Builders of indexing tables, feeders and small robot axes need a complete drive that they can bolt on and wire up: a 200 W servo motor with an inline planetary gearbox. They fit it into their own machines, so its faces must match plates and hubs already in use. If a motor fails, it must come off without opening the greased gears. The axes are horizontal or balanced and need no holding brake. The machine homes at power-up.

The drive works indoors at 0 to 40 °C, in dust and light oil mist, in any position, without regreasing. It is a middle-priced product. Processes and suppliers are open.

| Item | Target or limit |
|---|---|
| Volume | 4,000 a year |
| Supply | 200 V three-phase, from a servo drive in the cabinet |
| Ratio | 25:1 |
| Output, rated | 14 N m at 120 rpm |
| Output, peak | 43 N m |
| Shaft load | 900 N radial at mid-shaft; 450 N axial |
| Output bearing life, L10 | at least 20,000 h at 900 N radial and 120 rpm |
| Backlash at output | at most 15 arc-minutes |
| Position feedback | absolute within a motor turn, at least 100,000 steps |
| Body | within 90 mm square; connectors within 50 mm of the axis |
| Length behind mounting face | at most 210 mm |
| Mass without cables | at most 3.3 kg |
| Machine face | 70 h7 spigot, 3 mm high; four M6 on a 90 mm circle |
| Output shaft | 19 h6, 30 mm long, tip 50 mm ahead of the face; 6 mm key; M5 in the end |
| Motor-to-gearbox face | 60 mm square flange; 50 h7 spigot, 3 mm high; four 5.5 mm holes on a 70 mm circle; plain 14 h6 shaft, 30 mm long |

# The design

**What 43 N m asks of each shaft**

At 25:1 and an assumed 90% efficiency, the motor must give 14 / (25 × 0.9) = 0.62 N m rated and 1.91 N m at peak. At 120 rpm output it turns at 3,000 rpm, where 0.637 N m is 200 W. The ring gear passes the difference between output and input torque, about 41 N m, to the case. The radial load bends the output shaft and also sets its bearings.

**Why 25:1 takes two stages**

A single planetary stage of 25:1 needs a ring 24 times the sun's size. With a 75 mm ring, about the most that a 90 mm case allows, the sun is 3.1 mm and each planet 36 mm across. Three planet centres would then stand only 34 mm apart, so the planets collide.

Two stages of 5:1 fit easily. Both use a sun of 18 teeth, three planets of 27 and a ring of 72, at module 0.8. As the numbers are the same, one ring gear serves both stages. The slow stage has 13 mm of room for its planets and the fast one 8 mm.

At peak the slow sun carries about 9 N m. That is 9 / (3 × 0.0072) = 417 N at each planet, and roughly 920 MPa of contact pressure. Suns and planets are therefore hobbed in 16MnCr5 and case-hardened. The ring is 42CrMo4, broached right through and hardened. Its teeth are straight, which suits broaching but runs louder than a helix.

Each slow planet pushes its pin with 43 / (3 × 0.018) = 796 N. A pin held at one end would see 796 × 7 = 5.6 N m on its 6 mm end, about 260 MPa. Hardened steel bears that, but the pin would lean and load the teeth at one end. Each carrier therefore has a screwed-on plate that holds the far ends. The planets run on needles between hard washers.

**Holding 900 N ahead of the case**

The load acts 32.5 mm ahead of the front bearing's middle. Two 6204 bearings side by side, 14 mm apart, would put 900 × 46.5 / 14 = 2.99 kN on the front one, which then lasts about 10,900 h. Instead a 6204 sits in the nose and a thin 6810 on the carrier's rim, 24 mm behind it. They carry 2.12 and 1.22 kN and reach about 30,000 and 22,000 h.

The 6204 is held both ways by shoulders and circlips and takes the 450 N thrust, 7% of its static rating. The 6810's outer ring slides, so the two can't fight each other.

The shaft is forged in one with its carrier in 42CrMo4, so no joint between the two has to carry the 43 N m. At the front circlip groove, 19 mm across, bending is 900 × 25.5 / 673 = 34 MPa before the notch effect, and 136 MPa with a notch factor of 4; the steel bears some 450 MPa in rotation. The key sees 43 / 0.0095 = 4.5 kN, or about 82 MPa over 22 × 2.5 mm.

**A case that centres on its ring gear**

Front and rear housings are die-cast in A380. At 4,000 a year the dies replace much milling, and aluminium keeps the mass down. Bearing and ring seats are bored after casting, in one chucking for each housing.

The ring enters the front housing on a ground pilot. A straight knurl behind it cuts its own splines at any angle, and a groove catches the chips. The knurl holds 41 N m at 35 mm radius, about 1.2 kN, or 3 MPa of shear over half its 770 mm²; the aluminium bears some 190 MPa. The ring's rear half centres the rear housing.

An O-ring closes the seam and a lip seal the shaft. Sealed bearings and 25 g of grease do the rest.

**A motor that comes off without opening the gears**

The fast sun is only 12.4 mm across its roots, so it can't be bored to fit over the 14 mm motor shaft. It is pressed into a hollow input shaft with its own 6804 bearing. The motor shaft slides into the other end, and a collar squeezes the slit sleeve with one M4 screw.

At 4.2 N m the screw pulls about 4.2 / (0.2 × 0.004) = 5.2 kN. With friction of 0.1 on 14 mm that holds some 7 N m, against 1.91 N m. A rubber plug in the neck covers the screw, and a pin keeps the collar in place while the motor is off.

**Getting 0.637 N m from 20 mm of iron**

The stator has twelve teeth and the rotor a ten-pole NdFeB ring, 30 mm across, with a 0.5 mm air gap. A one-piece stator would have to be wound through 2.2 mm slot mouths. I make each tooth as a separate bonded pack of forty 0.5 mm sheets and wind it in the open. A coil side then has about 18.6 mm² and takes 66 turns of 0.45 mm wire, 56% copper. At 0.36 N m/A the motor draws 1.8 A rated and 5.3 A at peak, before friction and saturation.

The frame has one section throughout, so it is extruded in 6063 and shrunk on the stator 0.08 mm tight. At 80 K of warming, aluminium outgrows steel by 11 × 10⁻⁶ × 80 × 54 = 0.05 mm, so 0.03 mm of grip is left, less up to 0.015 mm for the frame's tolerance. The stator's own must still be set so that some grip stays. Flange and rear bracket are die-cast, and four M3 tie bolts draw them onto the frame.

**Position within one turn**

An optical disc carries nine Gray-code tracks, which name one of 512 lines, and a sine track that divides each line. The 17-bit sensor gives 131,072 steps. As the machine homes at power-up, there is no turn counter or battery.

**Wiring**

Power and encoder cables unplug at the motor, and neither crosses a moving joint. The power socket's three posts plug into a receptacle on the stator's connection board, so the phases need no soldering once the stator is in the frame. Earth has its own screw on a bare seat in the frame. Four thin leads join the encoder board to its socket.

**Order of assembly**

Both planet carriers are built complete on the bench. The front housing takes the nose bearing, output carrier, seal, ring and first stage, all along the axis. The rear housing closes over them with the input shaft already in its bearing. The finished motor goes on last. Turning the output shaft brings the clamp screw under its hole. Service runs the last steps backwards.

**Check against the brief**

- Volume: the processes suit 4,000 a year. Cost: not costed; quotes must settle it.
- Supply and ratio: met; the EMF at 3,000 rpm is 0.36 × 314 / √3 = 65 V of the 200 V, and (1 + 72 / 18)² = 25.
- Rated torque: 14.3 N m by calculation at 120 rpm, but only at the assumed 90%; below 88% it misses. Winding temperature is to be tested.
- Peak torque: not shown. 1.91 × 25 × 0.9 = 43 N m, with no margin if efficiency falls below 90%. Saturation must be worked out and both torques tested; a shortfall needs a longer stack.
- Shaft load and bearing life: met by calculation; the 6810 is the shorter-lived, at 22,000 h, and must be bought with a dynamic rating of at least 6.4 kN to stay above 20,000 h.
- Backlash: the slow stage gives (0.04 + 0.05) / 2 + 0.01 = 0.055 mm at 18 mm, or 10.5 arc-minutes. The fast stage adds a fifth of that, so the total is about 12.6. Another 0.01 mm in each stage makes it 15, the limit, so the tooth tolerances must be set to fit. To be tested, as wear eats into the margin.
- Feedback: met, 131,072 steps.
- Body: met, 78 of 90 mm square; the encoder plug's boot reaches about 44 of 50 mm from the axis.
- Length: met, 184 of 210 mm.
- Mass: estimated at 2.9 of 3.3 kg; to be weighed.
- Machine face, output shaft and motor face: met as given (70 h7, four M6 on 90 mm; 19 h6 × 30, 6 mm key, M5; 50 h7, four 5.5 mm holes on 70 mm, 14 h6 × 30).
- Motor removal without opening the gears: met; the sealed 6804 stays in place.
- 0 to 40 °C, dust, oil mist and grease life in every position: to be tested.

The weak spots are gear noise, a main board that may reach about 90 °C, and an output that a hanging load can drive back when power is off. Before release the board's parts must be rated above that heat, the noise measured, and hanging loads barred in the manual.

design.py (build123d, millimetres) builds the pieces and their assembly, and ends with product, the parts list, where each made piece names the folder of its shop programs. Its other words: bodies: what moves as one, the first standing still; joins: how the copies of a body hold; joints: a tree, each at 0 in the pose drawn; after: joints that move first; couples: gears, screws, belts and cables; cables: drawn only; order: each copy with the way it comes from, and how far; show: about six seconds of the product at work; stands: false if it is held, hung or bolted down; mounted: what a wall, door or bench holds; planet: wheels on a carrier; carries: the load of its use; yearly: how many are made in a year; spec: the ratings, loads, sizes and flows of such a product; drives: what moves each axis; tools: tool points with their payload; harnesses: wires and cables with their ends, holds and runs, cut to length; tolerances: datums, sizes and fits that matter, by piece. Part 1 of 3:

FILE: design.py
"""Single-axis servo gearmotor: a 200 W, 60 mm AC servo motor on a 25:1 two-stage planetary reducer."""
from math import acos, cos, degrees, dist, pi, radians, sin, tan

from build123d import *


# Each piece is built about its own Z, which becomes the product's axis (x); its Y points up.
# Names that end in _AT or _END are stations along that axis, from the mounting face toward the motor.

# ---- Fits and shop allowances
BEARING_FIT, PRESS, SLIP = 0.01, 0.03, 0.04  # a bearing's k5 shaft and N7 seat, press fit, slip fit
BEARING_SLIP, PIN_PRESS, CARRIER_FLOAT = 0.02, 0.02, 0.3  # a floating bearing's G7 seat, the grip of planet pins and m6 dowels, the first carrier's end play
STOCK, DRAFT, CORE_DRAFT = 0.6, 0.8, 2  # die castings
PITCH = {2: 0.4, 2.5: 0.45, 3: 0.5, 4: 0.7, 5: 0.8, 6: 1}
CLEAR = {2: 2.2, 2.5: 2.9, 3: 3.4, 4: 4.5, 5: 5.5}

# ---- Gear case
CASE, CASE_R, CORNERS_D = 78, 4, 112
AXIS_HEIGHT = CASE / 2
TIP_AT, BOSS_AT, RIB_AT, DRUM_AT, SPIGOT_AT = -50, -17, -16, -13.5, -3
SEAM_AT, CASE_END, CONE_END, FLARE_END, NECK_END, MOTOR_AT = 37.5, 59, 69, 76.5, 92, 100
BOSS_D, DRUM_D, CONE_D, FLARE_D, NECK_D = 38, 56, 75, 59, 56
SPIGOT_D, MOUNT_CIRCLE, MOUNT_HOLE = 70, 90, (6, 14, 17)  # 70 h7 spigot, four M6 on PCD 90; holes are (thread, tapped, drilled)
CASE_HOLE, CORNER_CORE_D, CORNER_CORE_R, CORNER_CORE_ANGLE = (5, 13.5, 16), 6, 41.2, 9
REAR_CORE_R = 41.6  # the rear housing's corner cores stand clear of the O-ring's seat
FLUTE_D, FLUTE_R, FLUTE_ANGLE = 5.4, 31.2, 19
RIBS, RIB_W, RIB_R = 8, 3, 30
PAD_W, PAD_AT, PAD_BLEND, THREAD_MOUTH = 14, 69.5, 2, 0.4
PLUG_AT, PLUG_OFFSET, PLUG_D, PLUG_HEAD, ACCESS_D = 89, 10.5, 14, 3, 10
SHAFT_D, SHAFT_L, SHAFT_HOLE = 19, 30, (5, 12, 15)  # 19 h6
KEY_W, KEY_L, KEYSEAT_W, KEYSEAT_L, KEYSEAT_DEPTH, KEY_ANGLE = 6, 22, 5.97, 26, 3.5, 27  # DIN 6885, in a 6 P9 seat; the angle is from the top

# ---- Sealed ball bearings (bore, outside, width), circlips (groove diameter, groove width, thickness) and seals
# The output bearings stand 24 apart: 900 N at mid-shaft puts 2.12 kN on the 6204 (C 12.8 kN, L10 30,000 h at 120 rpm) and 1.22 kN on the 6810 (6.6 kN, 22,000 h)
BEARINGS = {"6204": (20, 47, 14), "6810": (50, 65, 7), "686": (6, 13, 5), "6805": (25, 37, 7), "6804": (20, 32, 7), "6002": (15, 32, 9), "6000": (10, 26, 8)}
NOSE_BRG, MAIN_BRG, SUN_BRG, CARRIER_BRG, INPUT_BRG, DRIVE_BRG, TAIL_BRG = BEARINGS.values()
NOSE_BRG_AT, MAIN_BRG_AT, SUN_BRG_AT, CARRIER_BRG_AT, INPUT_BRG_AT, DRIVE_BRG_AT, TAIL_BRG_AT = -9.5, 18, 20, 64, 74, 99.5, 145
NOSE_BRG_END, MAIN_BRG_END, SUN_BRG_END = NOSE_BRG_AT + NOSE_BRG[2], MAIN_BRG_AT + MAIN_BRG[2], SUN_BRG_AT + SUN_BRG[2]
CARRIER_BRG_END, INPUT_BRG_END = CARRIER_BRG_AT + CARRIER_BRG[2], INPUT_BRG_AT + INPUT_BRG[2]
DRIVE_BRG_END, TAIL_BRG_END = DRIVE_BRG_AT + DRIVE_BRG[2], TAIL_BRG_AT + TAIL_BRG[2]
NOSE_HUB_END, NOSE_SHOULDER_D, STEM_D = 9, 41, 26
SHAFT_CLIP, NOSE_CLIP = (19, 1.3, 1.2), (49.5, 1.85, 1.75)  # DIN 471 20, DIN 472 47
INNER_SNAP, OUTER_SNAP = (19.2, 1.3, 1.2), (33, 1.6, 1.5)  # SW 20 and SB 32, without lugs, as they turn one inside the other
LIP_SEAL, LIP_SEAL_AT = (20, 32, 5), -16.5
O_RING, O_RING_SEAT = (72, 1.5), (75, 1.2)
LOCK_WASHER, EARTH_WASHER, EARTH_LUG_T = (5.1, 8.8, 1.6), (3.2, 6, 0.4), 0.8

# ---- Gears: two stages of 1 + 72 / 18 = 5, backlash under 15 arc-minutes at the output
MODULE, PRESSURE_ANGLE = 0.8, 20
SUN_TEETH, PLANET_TEETH, RING_TEETH, PLANETS = 18, 27, 72, 3
TOOTH_PLAY, RING_PLAY, NEEDLE_PLAY = 0.02, 0.03, 0.01  # the needles run between an h6 pin and an H6 bore
STAGE_RATIO = 1 + RING_TEETH / SUN_TEETH
PIN_R, PIN_POSITION = MODULE * (SUN_TEETH + PLANET_TEETH) / 2, 0.012
PIN_D, PIN_END_D, NEEDLE_D, THRUST_WASHER, END_PLAY = 8, 6, 11, (8.1, 14, 0.5), 0.2
SLOW_FACE, FAST_FACE = 13, 8
CARRIER_D, WINDOW_W, POST_R = 54, 25, 21
OUT_CARRIER_AT, SLOW_AT, OUT_PLATE_END = MAIN_BRG_AT, 26, 44
FIRST_CARRIER_AT, FAST_AT, FIRST_PLATE_END = 45, 51, 63
SLOW_END, FAST_END = SLOW_AT + SLOW_FACE + 2 * THRUST_WASHER[2], FAST_AT + FAST_FACE + 2 * THRUST_WASHER[2]
SLOW_MID, FAST_MID = (SLOW_AT + SLOW_END) / 2, (FAST_AT + FAST_END) / 2
OUT_POST_HOLE, FIRST_POST_HOLE = (4, 7.5, 10), (3, 6, 8)
RING_D, RING_PRESS, RING_BORE, RING_RELIEF, RING_TAIL_D, RING_SEAT_END = 70, 0.06, 56.1, 61, 66, 55
# Behind its pilot the hard ring has a straight knurl, DIN 82 RAA 0.8, that cuts its own splines in the housing at any angle; a groove shuts the chips in
CHIP_GROOVE_D, CHIP_GROOVE_AT, KNURL_AT, KNURL_END = 68.5, 31, 32.5, 36
SHANK_D, SHANK_FLATS, SHANK_L, SLOW_SUN_PRESS = 10, 8.5, 6, 0.05  # both suns are pressed in, and have two flats
SPACER_T, SUN_RELIEF_D = 2.5, 18  # the output carrier's floor is sunk 1 clear of the slow sun's tooth ends
SPACER_AT = SUN_BRG_AT - SPACER_T

# ---- Clamp coupling
INPUT_AT, SLEEVE_D, COLLAR_D, COLLAR_W = 61, 16, 34, 10
COLLAR_AT, COLLAR_END = PLUG_AT - COLLAR_W / 2, PLUG_AT + COLLAR_W / 2
SLIT_W, SLIT_L, CLAMP_OFFSET, CLAMP_SEAT, CLAMP_WELL = 1.5, 12, 11, 5.5, 8
COLLAR_FLATS = (14.5, 15.7)  # from the axis, opposite the slit and opposite the screw's head: they balance the collar with its screw and pin
COLLAR_PIN, COLLAR_PIN_R, SLEEVE_HOLE = (2.5, 8), 7.2, 2.8  # the pin's tip lies loose in a hole on the sleeve's slit, and keeps the collar on and in line
COLLAR_PIN_SEAT = COLLAR_PIN[0] - PIN_PRESS

# ---- Motor: 60 mm servo flange with a 50 h7 x 3 spigot, four 5.5 holes on PCD 70 and a 14 h6 x 30 shaft
MOTOR, MOTOR_R, MOTOR_FLAT, MOTOR_WAIST = 60, 5, 38, 60.4
MOTOR_CIRCLE, MOTOR_SPIGOT, MOTOR_SPIGOT_L, MOTOR_SHAFT_D, MOTOR_SHAFT_L = 70, 50, 3, 14, 30
FLANGE_END, FRAME_AT, FRAME_END, BRACKET_END, COVER_END = 106, 110, 149.5, 160, 184
ROTOR_AT = MOTOR_AT - MOTOR_SHAFT_L
LABEL, LABEL_R, LABEL_AT = (35, 21, 0.2), 1, 112.5
# Stator and rotor: 12 teeth, 10 poles, 66 turns of 0.45 mm wire a tooth, 0.36 N m/A
# Each tooth is a pack of its own, wound in the open in six layers of 13, 12, 13, 12, 10 and 6 turns; its half of the slot would hold 73
TEETH, POLES, LAMINATIONS, LAMINATION_T = 12, 10, 40, 0.5
STATOR_D, STATOR_BORE, TOOTH_W, SHOE_R, YOKE_R, SLOT_MOUTH = 54, 31, 4.4, 16.7, 23.8, 2.2
STATOR_SHRINK = 0.08  # the frame goes on at 180 C; 0.03 of the grip is left when the motor runs 80 K warm
TONGUE_R, TONGUE_D, NOTCH_R, NOTCH_W = 25.8, 1.1, 25.3, 2
STACK_AT, STACK_L = 114, LAMINATIONS * LAMINATION_T
STACK_END = STACK_AT + STACK_L
INSULATOR_D, INSULATOR_T, INSULATOR_H, INSULATOR_W, INSULATOR_LIP = 50, 1, 5, 8, (0.9, 6.4, 4)
LINER_T, COIL_GAP, COIL_HEAD, LEAD_R, LEAD_SPAN = 0.2, 0.5, 2.7, 22, 6
STAR_BOARD_AT, STAR_BOARD_BORE, BOARD_T = STACK_END + INSULATOR_H, 28, 1.6
BOARD_KEY_W, BOARD_KEY_R, BOARD_KEY_ANGLE, BOARD_KEY_PLAY = 3, 28.3, 240, 0.2  # it runs in a keyway of the frame, and clocks the stator
ROTOR_D, CORE_D, CORE_BORE, CORE_SHOULDER = 30, 25, 16, (28, 1)
CORE_AT = STACK_AT - CORE_SHOULDER[1]
FLANGE_HOLE = 22  # passes the sleeve that backs the drive bearing's inner ring
FRAME_BORE, FRAME_HOLLOW, REGISTER_L, UNDERCUT_W = 52.5, 51, 2, 1
TIE_SPAN, TIE_HOLE, TIE_HEAD_AT, TIE_WELL = (52.4, 30), (3, 6, 7.7), 155, 5.8
WAVE_GAP = 1
LUG_R, LUG_AT, BASE_SCREW_ANGLES = 19.5, 150, (0, 180)
EARTH_XY, EARTH_AT, EARTH_POCKET_W, EARTH_ANGLE, EARTH_HOLE = (14.5, 25.6), 144.5, 6.5, 220, (3, 7.5, 9)  # a bare seat in the frame's rear end
EARTH_LUG_AT = EARTH_AT + EARTH_WASHER[2]  # the lug lies between two serrated washers

# ---- Encoder
# Absolute within a turn: nine Gray-code tracks name the line, a 512-line sine track gives the place within it, and the sensor latches all at once
BASE_D, BASE_BORE, BASE_AT, BASE_END = 48, 16, 157, 162
STUB_D, STUB_AT, STUB_END, STUB_HOLE = 8, 157, 163, (3, 6, 8)
HUB_AT, HUB_END, HUB_JAW, SHAFT_FLAT, SHAFT_FLAT_AT = 155, 167, 2.5, 4.2, 154  # the hub's jaw lies on a flat of the rotor shaft
DETECTOR_T, SENSOR, READING_GAP, DISC = 1, (4, 4, 0.9), 0.5, (10, 30, 1)
DISC_AT = BASE_END + DETECTOR_T + SENSOR[2] + READING_GAP  # the chrome side
TRACK_R, HOLDER_H, EMITTER = 12.5, 5, (4.7, 5.4, 6)  # a TO-46 can: body, rim, height over the lens
DUST_RING_D, DUST_RING_WALL, DUST_RING_H, DUST_SCREW_R, DUST_SCREW_ANGLES = 47, 1.5, 10.5, 21, (30, 150, 270)
PEG_D, PEG_SEAT, PEG_HOLE, PEG_FOOT, PEG_TOP, PEG_ANGLES = 1.9, 2, 2.05, 2, 4.5, (60, 196)
MAIN_BOARD_AT = BASE_END + DUST_RING_H
DETECTOR_R, DETECTOR_EDGES, DETECTOR_SCREWS = 21.3, (-18, -9), [(-14.5, -11.8), (14.5, -11.8)]
DOWEL, DOWEL_HOLE, DOWEL_XY = (2.5, 6), 2.55, [(-9.5, -11.8), (9.5, -11.8)]
DOWEL_SEAT = DOWEL[0] - PIN_PRESS
LINK_PINS, LINK_PITCH, LINK_XY, LINK_RELIEF, LINK_SOCKET_H = 6, 1.27, (8, -16.3), (10, 3, 1), 4.3
LEAD_SOCKET_XY = (-9, 11)
GASKET_T, GASKET_GAP, GASKET_HOLE, GASKET_BORE, COVER_STOP_D = 1, 0.8, 5.3, 48.2, 5
COVER_AT, COVER_WALL, COVER_SPAN, COVER_FOOT, COVER_HOLE = BRACKET_END + GASKET_GAP, 1.8, (28, 50), 2.6, (2.5, 6, 7.5)

# ---- Connectors: (length, width, height above the seat); their origin is the rear end of the seat
POWER_PLUG, POWER_PLUG_END, ENCODER_PLUG = (21, 18, 12), 152, (20, 22, 11.5)
COVER_PAD, SOCKET_T = 1, 1.5
SOCKET_WINDOW, SOCKET_R, SOCKET_BACK, POWER_DEPTH, ENCODER_DEPTH = (13, 6), 2.2, 8, 6, 3.5
POWER_SCREWS, ENCODER_SCREWS = (14, 13.5, 9.4), (17.4, 13.5, 8.5)  # span across, distance from the rear end, height of the ear
POWER_FIXING, ENCODER_FIXING = (6, 15.5, 1.5), (16.8, 3, 2)  # likewise for the sockets' own screws, which the plugs cover
# The power socket's three phase posts plug into a receptacle on the connection board, with 2.8 of creepage to each other and more to the frame
PHASES, CONTACT_PITCH, CONTACT, RECEPTACLE, EARTH_LEAD_XZ = "UVW", 3.96, (1.14, 5), (11.8, 6.8, 4.4), (-4.5, -6)
RECEPTACLE_Y, CONTACT_AT = MOTOR / 2 - POWER_DEPTH - 0.2, STAR_BOARD_AT + BOARD_T + RECEPTACLE[2] / 2
POWER_CABLE_D, ENCODER_CABLE_D, OUTLET_H, BOOT_R = 7, 6.5, 6.5, 6


# ---- Turned outlines, as (diameter, z) from the piece's own origin
def stepped(start, rows, edge=0.4, inside=False, origin=None):
    """A stepped shaft or bore from the station start; rows are (diameter, end station). Every open edge gets a lead-in chamfer."""
    origin, way, points = start if origin is None else origin, -1 if inside else 1, []
    for k, (d, end) in enumerate(rows):
        for z, other, inward in ((start, k - 1, 1), (end, k + 1, -1)):
            rise = way * (d - rows[other][0]) / 2 if 0 <= other < len(rows) else edge + 1
            c = rise if rise < 0.55 else min(edge, rise - 0.45, end - start - 0.5)
            points += [(d - 2 * way * c, z - origin), (d, z + inward * c - origin)][::inward] if c > 0 else [(d, z - origin)]
        start = end
    return [p for p, q in zip(points, [(0, 0)] + points) if dist(p, q) > 1e-6]


def seat(bearing):
    return bearing[1] - BEARING_FIT


def pin_outline(start, floor, top, end):
    """A planet's pin: the needles' race stands between two ends that are pressed into carrier and plate."""
    return stepped(start, [(PIN_END_D + PIN_PRESS, floor), (PIN_D, top - 0.1), (PIN_END_D + PIN_PRESS, end)], 0.3, origin=floor)


def tip_diameter(teeth):
    return (teeth + 2) * MODULE


FRONT_BORE = [(LIP_SEAL[1] + 0.8, BOSS_AT), (LIP_SEAL[1], BOSS_AT + 0.4), (LIP_SEAL[1], NOSE_BRG_AT - 0.6), (NOSE_SHOULDER_D, NOSE_BRG_AT),
              (seat(NOSE_BRG), NOSE_BRG_AT), (seat(NOSE_BRG), NOSE_HUB_END - 0.4), (NOSE_BRG[1] + 0.8, NOSE_HUB_END)]
FRONT_MAIN_SEAT = [(62, MAIN_BRG_AT - 0.5), (MAIN_BRG[1], MAIN_BRG_AT - 0.5), (MAIN_BRG[1], SLOW_AT - 0.4), (MAIN_BRG[1] + 0.8, SLOW_AT)]  # 65 H6, a close sliding seat
FRONT_RING_SEAT = [(RING_D, SLOW_AT), (RING_D, SEAM_AT - 0.5), (RING_D + 1, SEAM_AT)]
FRONT_SPIGOT = [(SPIGOT_D - 1.6, SPIGOT_AT), (SPIGOT_D - 0.02, SPIGOT_AT + 0.8), (SPIGOT_D - 0.02, 0), (CORNERS_D, 0)]
REAR_RING_SEAT = stepped(SEAM_AT, [(O_RING_SEAT[0], SEAM_AT + O_RING_SEAT[1]), (RING_D + RING_PRESS + SLIP, RING_SEAT_END + 0.1), (67.6, RING_SEAT_END + 1)], 0.3, True)[:-3]
REAR_BORE = stepped(CARRIER_BRG_AT, [(CARRIER_BRG[1] + BEARING_SLIP, CARRIER_BRG_END + CARRIER_FLOAT), (seat(INPUT_BRG), INPUT_BRG_END), (28, COLLAR_AT)], inside=True, origin=SEAM_AT)[:-1]
REAR_RECESS = [(47, MOTOR_AT - 4 - SEAM_AT), (MOTOR_SPIGOT, MOTOR_AT - 4 - SEAM_AT), (MOTOR_SPIGOT, MOTOR_AT - 0.5 - SEAM_AT), (MOTOR_SPIGOT + 1, MOTOR_AT - SEAM_AT)]
OUTPUT_SHAFT = stepped(TIP_AT, [(SHAFT_D, TIP_AT + SHAFT_L), (NOSE_BRG[0] + BEARING_FIT, NOSE_BRG_END), (STEM_D, OUT_CARRIER_AT),
                                (MAIN_BRG[0] + BEARING_FIT, MAIN_BRG_END), (CARRIER_D, SLOW_END)], 0.6, origin=0)
OUTPUT_POCKET = [(seat(SUN_BRG), SPACER_AT), (seat(SUN_BRG), SUN_BRG_END - 0.4), (SUN_BRG[1] + 0.8, SUN_BRG_END),
                 (SUN_RELIEF_D, SUN_BRG_END), (SUN_RELIEF_D, SLOW_AT), (22, SLOW_AT), (22, SLOW_END)]
OUT_PLATE = stepped(SLOW_END, [(CARRIER_D, OUT_PLATE_END)]), stepped(SLOW_END, [(18, OUT_PLATE_END)], inside=True)
FIRST_CARRIER = stepped(FIRST_CARRIER_AT, [(CARRIER_D, FAST_END)])
FIRST_PLATE = (stepped(FAST_END, [(CARRIER_D, FIRST_PLATE_END), (28, CARRIER_BRG_AT), (CARRIER_BRG[0] + BEARING_FIT, CARRIER_BRG_END)]),
               stepped(FAST_END, [(21.5, CARRIER_BRG_END)], inside=True))
RING = stepped(SLOW_AT, [(RING_D + RING_PRESS, RING_SEAT_END), (RING_TAIL_D, FAST_END)], 0.5), [(RING_BORE, 0), (RING_BORE, FAST_END - SLOW_AT)]
SLOW_SUN_L, FAST_SUN_L = FIRST_CARRIER_AT - SLOW_AT, INPUT_AT - FAST_AT - 2 * THRUST_WASHER[2]  # a sun's origin is its shoulder
SLOW_PIN = pin_outline(OUT_CARRIER_AT + 0.5, SLOW_AT, SLOW_END, OUT_PLATE_END)
FAST_PIN = pin_outline(FIRST_CARRIER_AT, FAST_AT, FAST_END, FIRST_PLATE_END)
SLOW_SHANK, FAST_SHANK = ([(SHANK_D + press, 0), (SHANK_D + press, SHANK_L - 0.5), (SHANK_D - 1, SHANK_L)] for press in (SLOW_SUN_PRESS, PRESS))
SUN_JOURNAL = stepped(SUN_BRG_AT, [(SUN_BRG[0] - BEARING_FIT, SUN_BRG_END), (8, SLOW_AT)], 0.3, origin=FIRST_CARRIER_AT)[:-2] + [(8, -SLOW_SUN_L)]
INPUT_SHAFT = stepped(INPUT_AT, [(18, ROTOR_AT), (INPUT_BRG[0] + BEARING_FIT, INPUT_BRG_END), (23, COLLAR_AT), (SLEEVE_D - 0.02, COLLAR_END)], 0.3)
INPUT_BORE = [(MOTOR_SHAFT_D, ROTOR_AT - 1 - INPUT_AT), (MOTOR_SHAFT_D, COLLAR_END - 0.3 - INPUT_AT), (MOTOR_SHAFT_D + 0.6, COLLAR_END - INPUT_AT)]
COLLAR = stepped(0, [(COLLAR_D, COLLAR_W)]), stepped(0, [(SLEEVE_D, COLLAR_W)], inside=True)
SPACER = stepped(0, [(SUN_BRG[1] - 0.1, SPACER_T)], 0.3), [(10, 0), (10, SPACER_T)]
ROTOR_SHAFT = stepped(ROTOR_AT, [(MOTOR_SHAFT_D - 0.01, DRIVE_BRG_AT - 0.5), (DRIVE_BRG[0] + BEARING_FIT, DRIVE_BRG_END), (19, CORE_AT), (CORE_BORE + PRESS, STACK_END),
                                 (14, TAIL_BRG_AT), (TAIL_BRG[0] + BEARING_FIT, STUB_AT), (STUB_D - 0.02, STUB_END)])
ROTOR_CORE = stepped(CORE_AT, [(CORE_SHOULDER[0], STACK_AT), (CORE_D, STACK_END)], 0.3), stepped(CORE_AT, [(CORE_BORE, STACK_END)], 0.5, True)
FRAME_SEATS = stepped(FRAME_AT, [(STATOR_D, STACK_END), (FRAME_BORE, FRAME_END)], 0.3, True)
FLANGE_SPIGOT = [(MOTOR_SPIGOT - 1, -MOTOR_SPIGOT_L), (MOTOR_SPIGOT - 0.02, 0.5 - MOTOR_SPIGOT_L), (MOTOR_SPIGOT - 0.02, 0), (86, 0)]
FLANGE_REGISTER = [(76, FRAME_AT - MOTOR_AT)] + stepped(FLANGE_END, [(76, FRAME_AT), (STATOR_D, FRAME_AT + REGISTER_L)], origin=MOTOR_AT)[4:]
FLANGE_BORE = stepped(MOTOR_AT - MOTOR_SPIGOT_L - 1, [(FLANGE_HOLE, DRIVE_BRG_AT - 0.5), (27, DRIVE_BRG_AT), (seat(DRIVE_BRG), DRIVE_BRG_END)], 0.3, True, MOTOR_AT)[1:]
BRACKET_REGISTER = stepped(FRAME_END - REGISTER_L, [(FRAME_BORE, FRAME_END), (76, BRACKET_END)], origin=FRAME_END)[:3] + [(76, 0)]
BRACKET_BORE = stepped(TAIL_BRG_AT, [(TAIL_BRG[1] + BEARING_SLIP, TAIL_BRG_END + WAVE_GAP), (BASE_BORE, BASE_AT + 1.5)], inside=True, origin=FRAME_END)[:-1]
BRACKET_RECESS = [(BASE_BORE - 1, BASE_AT - FRAME_END)] + stepped(LUG_AT, [(BASE_BORE, BASE_AT), (BASE_D, BRACKET_END)], inside=True, origin=FRAME_END)[4:]
ENCODER_BASE = stepped(BASE_AT, [(BASE_D - SLIP, BASE_END)]), stepped(BASE_AT, [(BASE_BORE, BASE_END)], inside=True)
HUB = stepped(HUB_AT, [(12, DISC_AT - 1.2), (16, DISC_AT), (DISC[0] - 0.02, HUB_END)], 0.3)
HUB_BORE = [(STUB_D + 0.4, 0), (STUB_D + 0.4, HUB_JAW), (STUB_D, HUB_JAW + 0.4), (STUB_D, STUB_END - HUB_AT), (CLEAR[3], STUB_END - HUB_AT), (CLEAR[3], HUB_END - HUB_AT)]

# Grooves: (diameter, from, to)
NOSE_GROOVE = (NOSE_CLIP[0], NOSE_BRG_END, NOSE_BRG_END + NOSE_CLIP[1])
OUTPUT_GROOVE = (SHAFT_CLIP[0], NOSE_BRG_AT - SHAFT_CLIP[1], NOSE_BRG_AT)
REAR_GROOVE = (OUTER_SNAP[0], INPUT_BRG_AT - OUTER_SNAP[1] - SEAM_AT, INPUT_BRG_AT - SEAM_AT)
INPUT_GROOVE = (INNER_SNAP[0], INPUT_BRG_AT - INNER_SNAP[1] - INPUT_AT, INPUT_BRG_AT - INPUT_AT)
RING_GROOVE = (RING_RELIEF, SLOW_END - SLOW_AT, FAST_AT - SLOW_AT)
CHIP_GROOVE = (CHIP_GROOVE_D, CHIP_GROOVE_AT - SLOW_AT, KNURL_AT - SLOW_AT)
FRAME_UNDERCUT = (STATOR_D + 0.6, STACK_END - UNDERCUT_W - FRAME_AT, STACK_END - FRAME_AT)  # lets the core's sharp edge reach its shoulder

FAST_ANGLE = KEY_ANGLE + 180 / PLANETS  # where the first carrier stands
PLANET_ANGLES = [360 * k / PLANETS for k in range(PLANETS)]
POST_ANGLES = [a + 180 / PLANETS for a in PLANET_ANGLES]
CORNER_ANGLES = (45, 135, 225, 315)
TOOTH_ANGLES = [360 * (k + 0.5) / TEETH for k in range(TEETH)]
COIL_ANGLES = [a + 180 / TEETH for a in TOOTH_ANGLES[::2]]


def polar(r, angles):
    return [(r * cos(radians(a)), r * sin(radians(a))) for a in angles]


def grid(span):
    return [(sx * span[0] / 2, sy * span[1] / 2) for sx, sy in ((1, 1), (-1, 1), (-1, -1), (1, -1))]


MOUNT_XY, MOTOR_XY = polar(MOUNT_CIRCLE / 2, CORNER_ANGLES), polar(MOTOR_CIRCLE / 2, CORNER_ANGLES)
PIN_XY, POST_XY = polar(PIN_R, PLANET_ANGLES), polar(POST_R, POST_ANGLES)
CORNER_CORE_XY, REAR_CORE_XY = (polar(r, [a + side * CORNER_CORE_ANGLE for a in CORNER_ANGLES for side in (-1, 1)]) for r in (CORNER_CORE_R, REAR_CORE_R))
FLUTE_XY = polar(FLUTE_R, [a + side * FLUTE_ANGLE for a in CORNER_ANGLES for side in (-1, 0, 1)])
TIE_XY, COVER_XY = grid(TIE_SPAN), grid(COVER_SPAN)
BASE_XY, DUST_XY, PEG_XY = polar(LUG_R, BASE_SCREW_ANGLES), polar(DUST_SCREW_R, DUST_SCREW_ANGLES), polar(DUST_SCREW_R, PEG_ANGLES)
LINK_PIN_XY = [(LINK_XY[0] + (k - (LINK_PINS - 1) / 2) * LINK_PITCH, LINK_XY[1]) for k in range(LINK_PINS)]


# ---- Sketches and cutters that several pieces share
def level(z):
    return Plane.XY.offset(z)


def top_plane(y):
    """Looks down on a piece: the sketch's x is the piece's Z, its y the piece's X."""
    return Plane((0, y, 0), x_dir=(0, 0, 1), z_dir=(0, 1, 0))


def half_section(outside, inside=None, radius=0):
    """What lies between two turned outlines, or between one and the axis; radius rounds the corners along the first."""
    inside = inside or [(0, outside[0][1]), (0, outside[-1][1])]
    with BuildSketch(Plane.XZ) as s:
        Polygon(*[(d / 2, z) for d, z in outside + inside[::-1]], align=None)
        if radius:
            fillet([v for v in s.vertices() if any(abs(v.X - d / 2) + abs(v.Y - z) < 1e-6 for d, z in outside[1:-1])], radius)
    return s.sketch


def beyond(outline, z):
    """The stock that lies outside a turned spigot and its shoulder, as far as z."""
    return half_section(outline, [(outline[0][0], z), (outline[-1][0], z)])


def band(d, z0, z1, other_d):
    return half_section([(max(d, other_d), z0), (max(d, other_d), z1)], [(min(d, other_d), z0), (min(d, other_d), z1)])


def tapped_hole(d, tapped, drilled, mouth=0):
    """A blind thread down from z = 0, with its drill's point; mouth is its chamfer."""
    core, top = d - PITCH[d], [(d / 2, -mouth), (d / 2 + mouth, 0)] if mouth else [(d / 2, 0)]
    with BuildPart() as hole:
        with BuildSketch(Plane.XZ):
            Polygon((0, 0), (0, -drilled - 0.3 * core), (core / 2, -drilled), (core / 2, -tapped), (d / 2, -tapped), *top, align=None)
        revolve(axis=Axis.Z)
    return hole.part


def core_pin(d, depth):
    """A tapered pin of a casting die, from z = 0 to depth."""
    with BuildPart() as pin:
        tip = d - 2 * abs(depth) * tan(radians(CORE_DRAFT))
        revolve(half_section([(d, 0), (tip, depth), (0.2, depth)], radius=1), Axis.Z)
    return pin.part


def flank(teeth, inner, outer, thinner, count=5):
    """One involute flank, as (radius, angle from the tooth's middle)."""
    r = teeth * MODULE / 2
    base = r * cos(radians(PRESSURE_ANGLE))
    involute = lambda q: tan(acos(min(base / q, 1))) - acos(min(base / q, 1))
    first = max(inner, base)
    radii = [first + (outer - first) * k / (count - 1) for k in range(count)]
    return [(q, degrees((pi * MODULE / 2 - thinner) / (2 * r) + involute(r) - involute(q))) for q in radii]


def gear_outline(teeth, z, angle=0, internal=False):
    """Involute teeth, one of them at that angle. Internal: the room in a ring gear."""
    r = teeth * MODULE / 2
    root = r - 1.25 * MODULE
    side = flank(teeth, root, r + MODULE * (1.25 if internal else 1), -RING_PLAY if internal else TOOTH_PLAY)
    step, foot = 360 / teeth, side[0][1]
    with BuildLine() as tooth:
        for way in (-1, 1):
            Spline(*[polar(q, [way * a])[0] for q, a in side])
            if side[0][0] > root:
                Line(*polar(root, [way * foot]), *polar(side[0][0], [way * foot]))
        ThreePointArc(*polar(side[-1][0], [-side[-1][1], 0, side[-1][1]]))
        ThreePointArc(*polar(root, [foot, step / 2, step - foot]))
    with BuildSketch(level(z)) as s:
        make_face([e.moved(place) for place in PolarLocations(0, teeth, angle).local_locations for e in tooth.edges()])
    return s.sketch


def two_flats(oversize=0):
    with BuildSketch() as s:
        Circle((SHANK_D + oversize) / 2)
        Rectangle(2 * SHANK_D, SHANK_FLATS, mode=Mode.INTERSECT)
    return s.sketch


def planet_windows(z):
    with BuildSketch(level(z)) as s:
        with PolarLocations(0, PLANETS):
            Rectangle(CARRIER_D, WINDOW_W, align=(Align.MIN, Align.CENTER))
    return s.sketch


def crowned_square(size, radius, z):
    """A square whose sides draw from the middle, where the upper and the lower slide meet."""
    half, corner = size / 2, size / 2 * (1 - tan(radians(DRAFT)))
    with BuildSketch(level(z)) as s:
        Polygon((half, 0), (corner, half), (-corner, half), (-half, 0), (-corner, -half), (corner, -half), align=None)
        fillet([v for v in s.vertices() if abs(v.Y) > 1], radius)
    return s.sketch


def motor_section(z=0, inset=0):
    """Four flats on a round body; the corners are relieved for the flange screws and their key."""
    with BuildSketch(level(z)) as s:
        Circle(MOTOR_WAIST / 2 - inset)
        Rectangle(MOTOR - 2 * inset, MOTOR - 2 * inset, mode=Mode.INTERSECT)
        Rectangle(MOTOR - 2 * inset, MOTOR_FLAT - 2 * inset)
        Rectangle(MOTOR_FLAT - 2 * inset, MOTOR - 2 * inset)
        fillet(s.vertices(), 1.2)
    return s.sketch


def stator_slots():
    with BuildSketch() as s:
        RegularPolygon(YOKE_R, TEETH, major_radius=False, rotation=180 / TEETH)
        RegularPolygon(SHOE_R, TEETH, major_radius=False, rotation=180 / TEETH, mode=Mode.SUBTRACT)
        with PolarLocations(YOKE_R, TEETH):
            Rectangle(YOKE_R, TOOTH_W, mode=Mode.SUBTRACT)
        fillet(s.vertices(), 0.4)
        with PolarLocations(SHOE_R, TEETH, 180 / TEETH):
            Rectangle(4, SLOT_MOUTH)
    return s.sketch


def tooth_segment():
    """One tooth, on +X, with its stretch of the yoke. A tongue lies in the next segment's groove; the notch in the back takes the insulators' tabs."""
    sides = (-180 / TEETH, 180 / TEETH)
    groove, tongue = polar(TONGUE_R, sides)
    with BuildSketch() as s:
        Circle((STATOR_D + STATOR_SHRINK) / 2)
        Circle(STATOR_BORE / 2, mode=Mode.SUBTRACT)
        add(stator_slots(), mode=Mode.SUBTRACT)
        Polygon((0, 0), *polar(STATOR_D, sides), align=None, mode=Mode.INTERSECT)
        with Locations(tongue):
            Circle(TONGUE_D / 2)
        with Locations(groove):
            Circle((TONGUE_D + SLIP) / 2, mode=Mode.SUBTRACT)
        with Locations((NOTCH_R, 0)):
            RectangleRounded(4, NOTCH_W, 0.25, align=(Align.MIN, Align.CENTER), mode=Mode.SUBTRACT)
    return s.sketch


def keyed_round(d, play=0):
    """The connection board's outline or, with play, the frame's extruded hollow."""
    with BuildSketch() as s:
        Circle(d / 2)
        with PolarLocations(0, 1, BOARD_KEY_ANGLE):
            Rectangle(BOARD_KEY_R + 2 * play, BOARD_KEY_W + play, align=(Align.MIN, Align.CENTER))
        fillet([v for v in s.vertices() if abs(v.Y) > 1], 0.6)
    return s.sketch


def phase_contacts(side, y, z):
    with BuildSketch(top_plane(y)) as s:
        with Locations((z, 0)):
            with GridLocations(0, CONTACT_PITCH, 1, len(PHASES)):
                Rectangle(side, side)
    return s.sketch


# ---- Reducer
def ribbed_nose():
    with BuildPart() as p:
        nose = [(BOSS_D - 0.4, BOSS_AT - STOCK), (BOSS_D, DRUM_AT), (DRUM_D - 0.8, DRUM_AT), (DRUM_D, SPIGOT_AT), (SPIGOT_D + 1.4, SPIGOT_AT), (SPIGOT_D + 1.7, 1)]
        revolve(half_section(nose, radius=0.8), Axis.Z)
        with BuildPart(mode=Mode.PRIVATE) as rib:
            with BuildSketch(level(SPIGOT_AT + 1)):
                with Locations((RIB_R + 1.2, 0)):
                    Rectangle(14.2, RIB_W + 0.5, align=(Align.MAX, Align.CENTER))
            with BuildSketch(level(RIB_AT)):
                with Locations((RIB_R, 0)):
                    Rectangle(13, RIB_W - 0.3, align=(Align.MAX, Align.CENTER))
            loft(ruled=True)
            fillet(rib.edges().group_by(Axis.Z)[0].sort_by(Axis.X)[-1], 2.5)
            fillet([e for e in rib.edges() if abs(e.center().Y) > 1 and e.center().X > BOSS_D / 2 and e.center().Z < SPIGOT_AT], 0.6)
        with PolarLocations(0, RIBS):
            add(rib.part)
        fillet(p.edges(Select.NEW), 0.5)
    return p.part


def front_cores():
    """The stepped bore, the hollow round the nose bearing's hub, and the pins and flutes that thin the corners."""
    with BuildPart() as p:
        core = [(LIP_SEAL[1] - 1.6, BOSS_AT - STOCK), (LIP_SEAL[1] - 0.8, NOSE_BRG_AT + STOCK), (NOSE_BRG[1] - 2, NOSE_BRG_AT + STOCK),
                (NOSE_BRG[1] - 0.7, NOSE_HUB_END), (53.5, NOSE_HUB_END), (54.2, 4), (MAIN_BRG[1] - 2.4, 4),
                (MAIN_BRG[1] - 0.8, SLOW_AT + STOCK), (RING_D - 1.7, SLOW_AT + STOCK), (RING_D - 0.8, SEAM_AT + STOCK)]
        revolve(half_section(core, radius=0.8), Axis.Z)
        with Locations(*[(x, y, -STOCK) for x, y in MOUNT_XY]):
            add(core_pin(4.6, MOUNT_HOLE[2] + 0.5))
        with Locations(*[(x, y, SEAM_AT + STOCK) for x, y in MOUNT_XY]):
            add(core_pin(3.9, -CASE_HOLE[2] - 0.5))
        with Locations(*[(x, y, SEAM_AT + STOCK) for x, y in CORNER_CORE_XY]):
            add(core_pin(CORNER_CORE_D, -35))
        with Locations(*[(x, y, SLOW_AT + 2) for x, y in FLUTE_XY]):
            add(core_pin(FLUTE_D, -23))
    return p.part


def front_casting():
    with BuildPart() as p:
        with BuildSketch(level(SEAM_AT + STOCK)):
            RectangleRounded(CASE, CASE, CASE_R + 0.3)
        extrude(amount=-SEAM_AT - 2 * STOCK, taper=DRAFT)
        add(ribbed_nose())
        add(front_cores(), mode=Mode.SUBTRACT)
    return p.part


def make_front_housing():
    with BuildPart() as machined:
        for cut in (beyond(FRONT_SPIGOT, SPIGOT_AT - 1), half_section(FRONT_BORE), half_section(FRONT_MAIN_SEAT + FRONT_RING_SEAT), band(*NOSE_GROOVE, 30),
                    band(0, SEAM_AT, SEAM_AT + 1, CORNERS_D), band(0, BOSS_AT - 1, BOSS_AT, DRUM_D)):
            revolve(cut, Axis.Z)
        with Locations(*[Location((x, y, 0), (180, 0, 0)) for x, y in MOUNT_XY]):
            add(tapped_hole(*MOUNT_HOLE, THREAD_MOUTH))
        with Locations(*[(x, y, SEAM_AT) for x, y in MOUNT_XY]):
            add(tapped_hole(*CASE_HOLE))
    with BuildPart() as p:
        add(front_casting())
        add(machined.part, mode=Mode.SUBTRACT)
    return p.part


def adapter_flange(front, face):
    """Its front draws from the middle like its sides, and has a rounded edge."""
    with BuildPart() as p:
        extrude(crowned_square(MOTOR, MOTOR_R, face), front - 1 - face)
        split(bisect_by=top_plane(0))
        split(bisect_by=level(front).rotated((DRAFT, 0, 0)))
        fillet([e for e in p.edges() if e.center().Z < front + 1 and e.center().Y > 1], 0.8)
        mirror(about=Plane.XZ)
    return p.part


def padded_neck():
    """The neck with the pad and the plug's boss, which blend into each other and into the neck."""
    back, start, plug_at, face = (s - SEAM_AT for s in (CASE_END, PAD_AT, PLUG_AT, MOTOR_AT))
    with BuildPart() as p:
        with Locations((0, 0, face)):
            Cylinder(NECK_D / 2, 2 * (face - back))
        with BuildSketch(top_plane(MOTOR / 2)) as s:
            with Locations((face, 0)):
                SlotOverall(2 * (face - start), PAD_W)
            with Locations((plug_at, -PLUG_OFFSET)):
                Circle(PLUG_D / 2)
            fillet([v for v in s.vertices() if abs(v.X - plug_at) < PLUG_D / 2 - 0.1], PAD_BLEND)
        extrude(amount=-11, taper=-3)
        fillet(p.edges(Select.NEW), 1.5)
        split(bisect_by=level(face), keep=Keep.BOTTOM)
    return p.part


def rear_casting():
    """Square case, conical back, neck and motor flange in one; z = 0 is the seam."""
    back, cone, flare, neck, face = (s - SEAM_AT for s in (CASE_END, CONE_END, FLARE_END, NECK_END, MOTOR_AT))
    with BuildPart() as p:
        extrude(crowned_square(CASE, CASE_R, -STOCK), back + 2)
        with BuildSketch(Plane.YZ):
            high, lean = CASE / 2 + 1, CASE / 2 * tan(radians(DRAFT))
            Polygon((-high, back + 0.4), (0, back + 0.4 + lean), (high, back + 0.4), (high, neck + 0.1), (0, neck + 0.1 - lean), (-high, neck + 0.1), align=None)
        extrude(amount=CASE, both=True, mode=Mode.SUBTRACT)
        add(adapter_flange(neck + 0.1 - lean, face + STOCK))
        waist = [(CONE_D, back), (CONE_D, back + 1.8), (FLARE_D, cone), (NECK_D, flare), (NECK_D, neck - 1.2), (FLARE_D, neck + 0.3)]
        add(padded_neck())
        revolve(half_section(waist, radius=2), Axis.Z)
        # Gear room and clamp room, cored from the two ends
        seat, floor, mid, wall = (s - SEAM_AT for s in (RING_SEAT_END, CARRIER_BRG_AT, CARRIER_BRG_END, INPUT_BRG_END))
        gears = [(RING_D - 0.7, -STOCK), (RING_D - 1.8, seat - 1), (RING_TAIL_D + 1.6, seat + 0.5), (RING_TAIL_D + 1, floor - 3), (61, floor), (CARRIER_BRG[1] - 0.8, floor),
                 (CARRIER_BRG[1] - 1.5, mid - STOCK), (INPUT_BRG[1] - 0.8, mid - STOCK), (INPUT_BRG[1] - 1.6, wall - STOCK), (27, wall - STOCK), (26.6, wall + 3)]
        revolve(half_section(gears, radius=0.8), Axis.Z, mode=Mode.SUBTRACT)
        clamp = [(20, wall + 2), (39, wall + 2), (40, mid + 2), (47.6, mid + 2), (MOTOR_SPIGOT - 0.8, face + STOCK)]
        revolve(half_section(clamp, radius=1.2), Axis.Z, mode=Mode.SUBTRACT)
        with Locations(*[(x, y, -STOCK) for x, y in MOUNT_XY]):
            add(core_pin(5, 19), mode=Mode.SUBTRACT)
        with Locations(*[(x, y, -STOCK) for x, y in REAR_CORE_XY]):
            add(core_pin(CORNER_CORE_D, 19), mode=Mode.SUBTRACT)
    return p.part


def make_rear_housing():
    back, face = CASE_END - SEAM_AT, MOTOR_AT - SEAM_AT
    with BuildPart() as p:
        add(rear_casting())
        split(bisect_by=Plane.XY, keep=Keep.TOP)
        split(bisect_by=level(face), keep=Keep.BOTTOM)
        for cut in (half_section(REAR_RING_SEAT + [(60, REAR_RING_SEAT[-1][1])]), half_section(REAR_BORE), half_section(REAR_RECESS), band(*REAR_GROOVE, 30),
                    band(CONE_D + 1, back, back + 2, CORNERS_D)):
            revolve(cut, Axis.Z, mode=Mode.SUBTRACT)
        with Locations(*MOUNT_XY):
            Hole(CLEAR[5] / 2, back + 1)
        with Locations(*[(x, y, face) for x, y in MOTOR_XY]):
            Hole(5 / 2, MOTOR_AT - NECK_END + 1)
        with Locations(top_plane(MOTOR / 2) * Pos(PLUG_AT - SEAM_AT, -PLUG_OFFSET)):
            CounterSinkHole(ACCESS_D / 2, ACCESS_D / 2 + 0.4, 13, 90)
    return p.part


def make_output_shaft():
    """Forged in one with the slow stage's carrier; z = 0 lies in the mounting face."""
    with BuildPart() as p:
        revolve(half_section(OUTPUT_SHAFT), Axis.Z)
        for cut in (half_section(OUTPUT_POCKET), band(*OUTPUT_GROOVE, 30)):
            revolve(cut, Axis.Z, mode=Mode.SUBTRACT)
        with BuildSketch(top_plane(SHAFT_D / 2 - KEYSEAT_DEPTH)):
            with Locations((TIP_AT, 0)):
                SlotOverall(2 * KEYSEAT_L, KEYSEAT_W)
        extrude(amount=KEY_W, mode=Mode.SUBTRACT)
        with Locations(Location((0, 0, TIP_AT), (180, 0, 0))):
            add(tapped_hole(*SHAFT_HOLE, THREAD_MOUTH), mode=Mode.SUBTRACT)
        extrude(planet_windows(SLOW_AT), SLOW_END - SLOW_AT, mode=Mode.SUBTRACT)
        with Locations(*PIN_XY):
            Hole(PIN_END_D / 2)
        with Locations(*[(x, y, SLOW_END) for x, y in POST_XY]):
            add(tapped_hole(*OUT_POST_HOLE), mode=Mode.SUBTRACT)
    return p.part


def carrier_plate(outlines, thickness, screw):
    with BuildPart() as p:
        revolve(half_section(*outlines), Axis.Z)
        with Locations(level(thickness)):
            with Locations(*PIN_XY):
                Hole(PIN_END_D / 2)
            with Locations(*POST_XY):
                CounterSinkHole(CLEAR[screw] / 2, 1.12 * screw, thickness, 90)
    return p.part


def make_output_carrier_plate():
    return carrier_plate(OUT_PLATE, OUT_PLATE_END - SLOW_END, 4)


def make_first_carrier_plate():
    return carrier_plate(FIRST_PLATE, FIRST_PLATE_END - FAST_END, 3)


def make_first_carrier():
    floor, top = FAST_AT - FIRST_CARRIER_AT, FAST_END - FIRST_CARRIER_AT
    with BuildPart() as p:
        revolve(half_section(FIRST_CARRIER), Axis.Z)
        extrude(planet_windows(floor), top - floor, mode=Mode.SUBTRACT)
        extrude(two_flats(), floor, mode=Mode.SUBTRACT)
        with Locations(*PIN_XY):
            Hole(PIN_END_D / 2)
        with Locations(*[(x, y, top) for x, y in POST_XY]):
            add(tapped_hole(*FIRST_POST_HOLE), mode=Mode.SUBTRACT)
    return p.part


def ring_teeth():
    return gear_outline(RING_TEETH, 0, internal=True)


def make_ring_gear():
    """One ring for both stages; it also centres the rear housing on the front one."""
    with BuildPart() as p:
        revolve(half_section(*RING), Axis.Z)
        revolve(band(*RING_GROOVE, 50), Axis.Z, mode=Mode.SUBTRACT)
        revolve(band(*CHIP_GROOVE, CASE), Axis.Z, mode=Mode.SUBTRACT)  # the knurl behind it is drawn plain
        extrude(ring_teeth(), FAST_END - SLOW_AT, mode=Mode.SUBTRACT)
    return p.part


def make_slow_pin():
    with BuildPart() as p:
        revolve(half_section(SLOW_PIN), Axis.Z)
    return p.part


def make_fast_pin():
    with BuildPart() as p:
        revolve(half_section(FAST_PIN), Axis.Z)
    return p.part


def planet_bore(face):
    return stepped((END_PLAY - face) / 2, [(NEEDLE_D, (face - END_PLAY) / 2)], 0.3, True, 0)


def planet(face):
    half = (face - END_PLAY) / 2
    with BuildPart() as p:
        extrude(gear_outline(PLANET_TEETH, -half), 2 * half)
        revolve(half_section(planet_bore(face)), Axis.Z, mode=Mode.SUBTRACT)
    return p.part


def make_slow_planet():
    return planet(SLOW_FACE)


def make_fast_planet():
    return planet(FAST_FACE)


def sun(length, angle, shank, journal=None):
    with BuildPart() as p:
        revolve(half_section(shank), Axis.Z)
        extrude(two_flats(1), SHANK_L, mode=Mode.INTERSECT)
        extrude(gear_outline(SUN_TEETH, -length, angle), length)
        if journal:
            revolve(half_section(journal), Axis.Z)
    return p.part


def make_slow_sun():
    return sun(SLOW_SUN_L, KEY_ANGLE - FAST_ANGLE, SLOW_SHANK, SUN_JOURNAL)


def make_fast_sun():
    return sun(FAST_SUN_L, FAST_ANGLE, FAST_SHANK)


def make_thrust_spacer():
    with BuildPart() as p:
        revolve(half_section(*SPACER), Axis.Z)
    return p.part


def make_input_shaft():
    with BuildPart() as p:
        revolve(half_section(INPUT_SHAFT), Axis.Z)
        for cut in (half_section(INPUT_BORE), band(*INPUT_GROOVE, 30)):
            revolve(cut, Axis.Z, mode=Mode.SUBTRACT)
        extrude(two_flats(), ROTOR_AT - INPUT_AT, mode=Mode.SUBTRACT)
        with Locations((0, 0, COLLAR_END - INPUT_AT)):
            Box(COLLAR_D, SLIT_W, 2 * SLIT_L, mode=Mode.SUBTRACT)
        with BuildSketch(Plane.YZ):
            with Locations((0, PLUG_AT - INPUT_AT)):
                Circle(SLEEVE_HOLE / 2)
        extrude(amount=SLEEVE_D, mode=Mode.SUBTRACT)
    return p.part


def make_clamp_collar():
    with BuildPart() as p:
        revolve(half_section(*COLLAR), Axis.Z)
        Box(COLLAR_D, SLIT_W, 3 * COLLAR_W, align=(Align.MAX, Align.CENTER, Align.CENTER), mode=Mode.SUBTRACT)
        for d, y in ((CLAMP_WELL, CLAMP_SEAT), (CLEAR[4], 0), (4, -COLLAR_D / 2)):
            with BuildSketch(top_plane(y)):
                with Locations((COLLAR_W / 2, -CLAMP_OFFSET)):
                    Circle(d / 2)
            extrude(amount=COLLAR_D / 2, mode=Mode.SUBTRACT)
        split(bisect_by=Plane.YZ.offset(COLLAR_FLATS[0]), keep=Keep.BOTTOM)
        split(bisect_by=top_plane(-COLLAR_FLATS[1]), keep=Keep.TOP)
        with BuildSketch(Plane.YZ):
            with Locations((0, COLLAR_W / 2)):
                Circle(COLLAR_PIN_SEAT / 2)
        extrude(amount=COLLAR_D, mode=Mode.SUBTRACT)
    return p.part

def make_access_plug():
    with BuildPart() as p:
        revolve(half_section([(ACCESS_D - 0.8, -5.5), (ACCESS_D + 0.6, -4.5), (ACCESS_D + 0.7, 0), (PLUG_D, 0), (PLUG_D - 0.2, PLUG_HEAD)]), Axis.Z)
        fillet(p.edges().sort_by(Axis.Z)[-1], 0.6)
        revolve(half_section([(6, -5.5), (5.5, 0.5)]), Axis.Z, mode=Mode.SUBTRACT)
    return p.part


# ---- Motor
def flange_casting():
    plate, body, hub = FLANGE_END - MOTOR_AT, FRAME_AT - MOTOR_AT, DRIVE_BRG_END - MOTOR_AT
    seat, nose, top = DRIVE_BRG_AT - MOTOR_AT + STOCK, -MOTOR_SPIGOT_L, body + REGISTER_L
    with BuildPart() as p:
        with BuildSketch(level(plate)):
            RectangleRounded(MOTOR + 0.2, MOTOR + 0.2, MOTOR_R)
        extrude(amount=-plate - STOCK, taper=CORE_DRAFT)
        extrude(motor_section(plate), body + STOCK - plate, taper=CORE_DRAFT)
        revolve(half_section([(MOTOR_SPIGOT + 1, nose), (MOTOR_SPIGOT + 1.3, 0), (STATOR_D + 1.3, body), (STATOR_D + 1, top)]), Axis.Z)
        core = [(FLANGE_HOLE - 1.4, nose), (FLANGE_HOLE - 1, seat), (DRIVE_BRG[1] - 1.6, seat), (DRIVE_BRG[1] - 0.8, hub), (38, hub), (39, 3.5), (49.8, 3.5), (INSULATOR_D + 1, top)]
        revolve(half_section(core, radius=0.8), Axis.Z, mode=Mode.SUBTRACT)
    return p.part


def make_motor_flange():
    with BuildPart() as p:
        add(flange_casting())
        for cut in (beyond(FLANGE_SPIGOT, -5), beyond(FLANGE_REGISTER, 15), half_section(FLANGE_BORE)):
            revolve(cut, Axis.Z, mode=Mode.SUBTRACT)
        with Locations(*MOTOR_XY):
            Hole(CLEAR[5] / 2)
        with Locations(*[(x, y, FRAME_AT - MOTOR_AT) for x, y in TIE_XY]):
            add(tapped_hole(*TIE_HOLE), mode=Mode.SUBTRACT)
    return p.part


def plug_screws(screws, end):
    """A plug's or socket's two screws, as seen from above."""
    return [(end - screws[1], side * screws[0] / 2) for side in (-1, 1)]


def make_motor_frame():
    with BuildPart() as p:
        extrude(motor_section(), FRAME_END - FRAME_AT)
        for cut in (half_section(FRAME_SEATS), band(*FRAME_UNDERCUT, FRAME_HOLLOW)):
            revolve(cut, Axis.Z, mode=Mode.SUBTRACT)
        extrude(keyed_round(FRAME_HOLLOW, BOARD_KEY_PLAY), FRAME_END - FRAME_AT, mode=Mode.SUBTRACT)
        with Locations(*TIE_XY):
            Hole(CLEAR[3] / 2)
        with BuildSketch(top_plane(MOTOR / 2)):  # under the power socket
            with Locations((POWER_PLUG_END - SOCKET_BACK - FRAME_AT, 0)):
                RectangleRounded(*SOCKET_WINDOW[::-1], SOCKET_R)
        extrude(amount=-8, mode=Mode.SUBTRACT)
        with Locations(top_plane(MOTOR / 2)):
            with Locations(*plug_screws(POWER_SCREWS, POWER_PLUG_END - FRAME_AT), *plug_screws(POWER_FIXING, POWER_PLUG_END - FRAME_AT)):
                Hole(2 / 2, 8)
        with BuildSketch(level(EARTH_AT - FRAME_AT)):
            with Locations(Location(EARTH_XY, EARTH_ANGLE) * Pos(5, 0)):
                SlotCenterToCenter(10, EARTH_POCKET_W)
        extrude(amount=FRAME_END - EARTH_AT, mode=Mode.SUBTRACT)
        with Locations((*EARTH_XY, EARTH_AT - FRAME_AT)):
            add(tapped_hole(*EARTH_HOLE), mode=Mode.SUBTRACT)
    return p.part


def bracket_casting():
    end, floor, recess = BRACKET_END - FRAME_END + STOCK, TAIL_BRG_END + WAVE_GAP - FRAME_END, BASE_AT - FRAME_END + STOCK
    hub = TAIL_BRG_AT - FRAME_END
    with BuildPart() as p:
        extrude(motor_section(-STOCK), end + STOCK, taper=1.5)
        revolve(half_section([(FRAME_BORE + 1, -REGISTER_L), (FRAME_BORE + 1.3, 0)]), Axis.Z)
        # Bearing hub, screw lugs and encoder recess
        revolve(half_section([(49.4, -REGISTER_L), (48.6, floor), (20, floor)], radius=1), Axis.Z, mode=Mode.SUBTRACT)
        revolve(half_section([(31, hub), (32, floor)]), Axis.Z)
        for angle in BASE_SCREW_ANGLES:
            with BuildSketch(level(floor).rotated((0, 0, angle))):
                with Locations((LUG_R + 0.5, 0)):
                    Rectangle(11, 7.5)
            extrude(amount=LUG_AT - FRAME_END - floor, taper=4)
        revolve(half_section([(TAIL_BRG[1] - 0.8, hub), (TAIL_BRG[1] - 1.6, floor - STOCK), (15, floor - STOCK), (14.5, recess)], radius=0.8), Axis.Z, mode=Mode.SUBTRACT)
        revolve(half_section([(10, recess), (BASE_D - 1.4, recess), (BASE_D - 1, end)], radius=0.8), Axis.Z, mode=Mode.SUBTRACT)
    return p.part


def make_rear_bracket():
    end = BRACKET_END - FRAME_END
    with BuildPart() as p:
        add(bracket_casting())
        split(bisect_by=level(end), keep=Keep.BOTTOM)
        for cut in (beyond(BRACKET_REGISTER, -4), half_section(BRACKET_BORE), half_section(BRACKET_RECESS)):
            revolve(cut, Axis.Z, mode=Mode.SUBTRACT)
        with Locations(level(end)):
            with Locations(*TIE_XY):
                CounterBoreHole(CLEAR[3] / 2, TIE_WELL / 2, BRACKET_END - TIE_HEAD_AT)
            with Locations(*COVER_XY):
                add(tapped_hole(*COVER_HOLE), mode=Mode.SUBTRACT)
            with Locations(*BASE_XY):
                Hole(3 / 2)
    return p.part


def make_lamination():
    with BuildPart() as p:
        extrude(tooth_segment(), LAMINATION_T)
    return p.part


def make_end_insulator():
    """Covers one end of a tooth: the coil lies between lip and wall, the wall carries the connection board, and a tab enters the pack's notch."""
    tab = (0.8, NOTCH_W - 0.1)
    with BuildPart() as p:
        with BuildSketch():
            Circle(INSULATOR_D / 2)
            with Locations((YOKE_R, 0)):
                Rectangle(4, INSULATOR_W, align=(Align.MIN, Align.CENTER), mode=Mode.INTERSECT)
        extrude(amount=INSULATOR_H, taper=0.6)
        with BuildSketch():
            with Locations((SHOE_R, 0)):
                Rectangle(*INSULATOR_LIP[:2], align=(Align.MAX, Align.CENTER))
        extrude(amount=INSULATOR_LIP[2], taper=0.6)
        with BuildSketch():
            with Locations(((SHOE_R + YOKE_R) / 2, 0)):
                Rectangle(YOKE_R - SHOE_R + 1, TOOTH_W)
            with Locations((NOTCH_R + 0.1 + tab[0], 0)):
                Rectangle(3, tab[1], align=(Align.MAX, Align.CENTER))
        extrude(amount=INSULATOR_T)
        with BuildSketch():
            with Locations((NOTCH_R + 0.1, 0)):
                Rectangle(*tab, align=(Align.MIN, Align.CENTER))
        extrude(amount=-1.5)
    return p.part


def coil_ends():
    """The start and the finish of a coil that lies about +X."""
    return [(Rot(0, 0, side * 180 / TEETH) * Pos(LEAD_R, side * LEAD_SPAN / 2)).position for side in (-1, 1)]


def make_coil():
    """One wire, wound opposite ways round the two teeth beside +X; z = 0 is the middle of the stack."""
    window = STACK_L + 2 * INSULATOR_T
    # The slot liners lie under the winding and fold over its flanks, as a double barrier between the phases; only their room is drawn
    with BuildPart() as winding:
        for r in (SHOE_R + LINER_T, YOKE_R - LINER_T):
            with BuildSketch(Plane.YZ.offset(r)):
                RectangleRounded(2 * r * tan(pi / TEETH) - COIL_GAP, window + 2 * COIL_HEAD, 2.5)
        loft(ruled=True)
        Box(STATOR_D, TOOTH_W + 2 * LINER_T, window, mode=Mode.SUBTRACT)
    with BuildPart() as p:
        with Locations(Rot(0, 0, -180 / TEETH), Rot(0, 0, 180 / TEETH)):
            add(winding.part)
        with BuildSketch(Plane.XZ):
            with Locations((LEAD_R, window / 2 + 1)):
                Circle(0.25)
        extrude(amount=LEAD_SPAN / 2, both=True)
        with BuildSketch(level(window / 2 + 1)):
            with Locations(*coil_ends()):
                Circle(0.3)
        extrude(amount=INSULATOR_H + BOARD_T - INSULATOR_T - 0.5)
    return p.part


def make_connection_board():
    with BuildPart() as p:
        with BuildSketch():
            add(keyed_round(INSULATOR_D))
            Circle(STAR_BOARD_BORE / 2, mode=Mode.SUBTRACT)
            with Locations(*[Rot(0, 0, a) * Pos(end) for a in COIL_ANGLES for end in coil_ends()]):
                Circle(0.4, mode=Mode.SUBTRACT)
        extrude(amount=BOARD_T)
    return p.part


def make_phase_receptacle():
    """Surface-mounted on the side away from the coils; its three funnelled mouths look up, at y = 0."""
    width, length, height = RECEPTACLE
    with BuildPart() as p:
        Box(width, length, height, align=(Align.CENTER, Align.MAX, Align.MIN))
        extrude(phase_contacts(CONTACT[0], 0, height / 2), -CONTACT[1] - 0.5, mode=Mode.SUBTRACT)
        extrude(phase_contacts(CONTACT[0] + 1.2, 0, height / 2), -0.7, taper=45, mode=Mode.SUBTRACT)
        with Locations((0, -length)):
            with GridLocations(CONTACT_PITCH, 0, len(PHASES), 1):
                Box(1, 2.4, 0.3, align=(Align.CENTER, Align.CENTER, Align.MIN))
    return p.part


def make_rotor_shaft():
    with BuildPart() as p:
        revolve(half_section(ROTOR_SHAFT), Axis.Z)
        with Locations((0, 0, STUB_END - ROTOR_AT)):
            add(tapped_hole(*STUB_HOLE), mode=Mode.SUBTRACT)
        with Locations((0, SHAFT_FLAT, SHAFT_FLAT_AT - ROTOR_AT)):
            Box(TAIL_BRG[0], 2, STUB_END - SHAFT_FLAT_AT, align=(Align.CENTER, Align.MIN, Align.MIN), mode=Mode.SUBTRACT)
    return p.part


def make_rotor_core():
    with BuildPart() as p:
        revolve(half_section(*ROTOR_CORE), Axis.Z)
    return p.part


def make_magnet():
    """One closed ring, bonded on the core against its shoulder with epoxy that is cured at 80 C, and magnetised there."""
    with BuildPart() as p:
        revolve(band(CORE_D + 0.06, 0, STACK_L, ROTOR_D), Axis.Z)
        chamfer(p.edges().filter_by(GeomType.CIRCLE), 0.3)
    return p.part


def make_wave_washer():
    # Three waves, 2 high when free, drawn only 0.2 higher than their gap
    thickness, rise = 0.3, (WAVE_GAP + 0.2 - 0.3) / 2
    rims = [Edge.make_spline([Vector(*polar(r, [a])[0], rise * (1 + cos(radians(3 * a))) - 0.1) for a in range(0, 360, 15)], periodic=True) for r in (10.2, 12.7)]
    with BuildPart() as p:
        add(Solid.extrude(Face.make_surface_from_curves(*rims), (0, 0, thickness)))
    return p.part
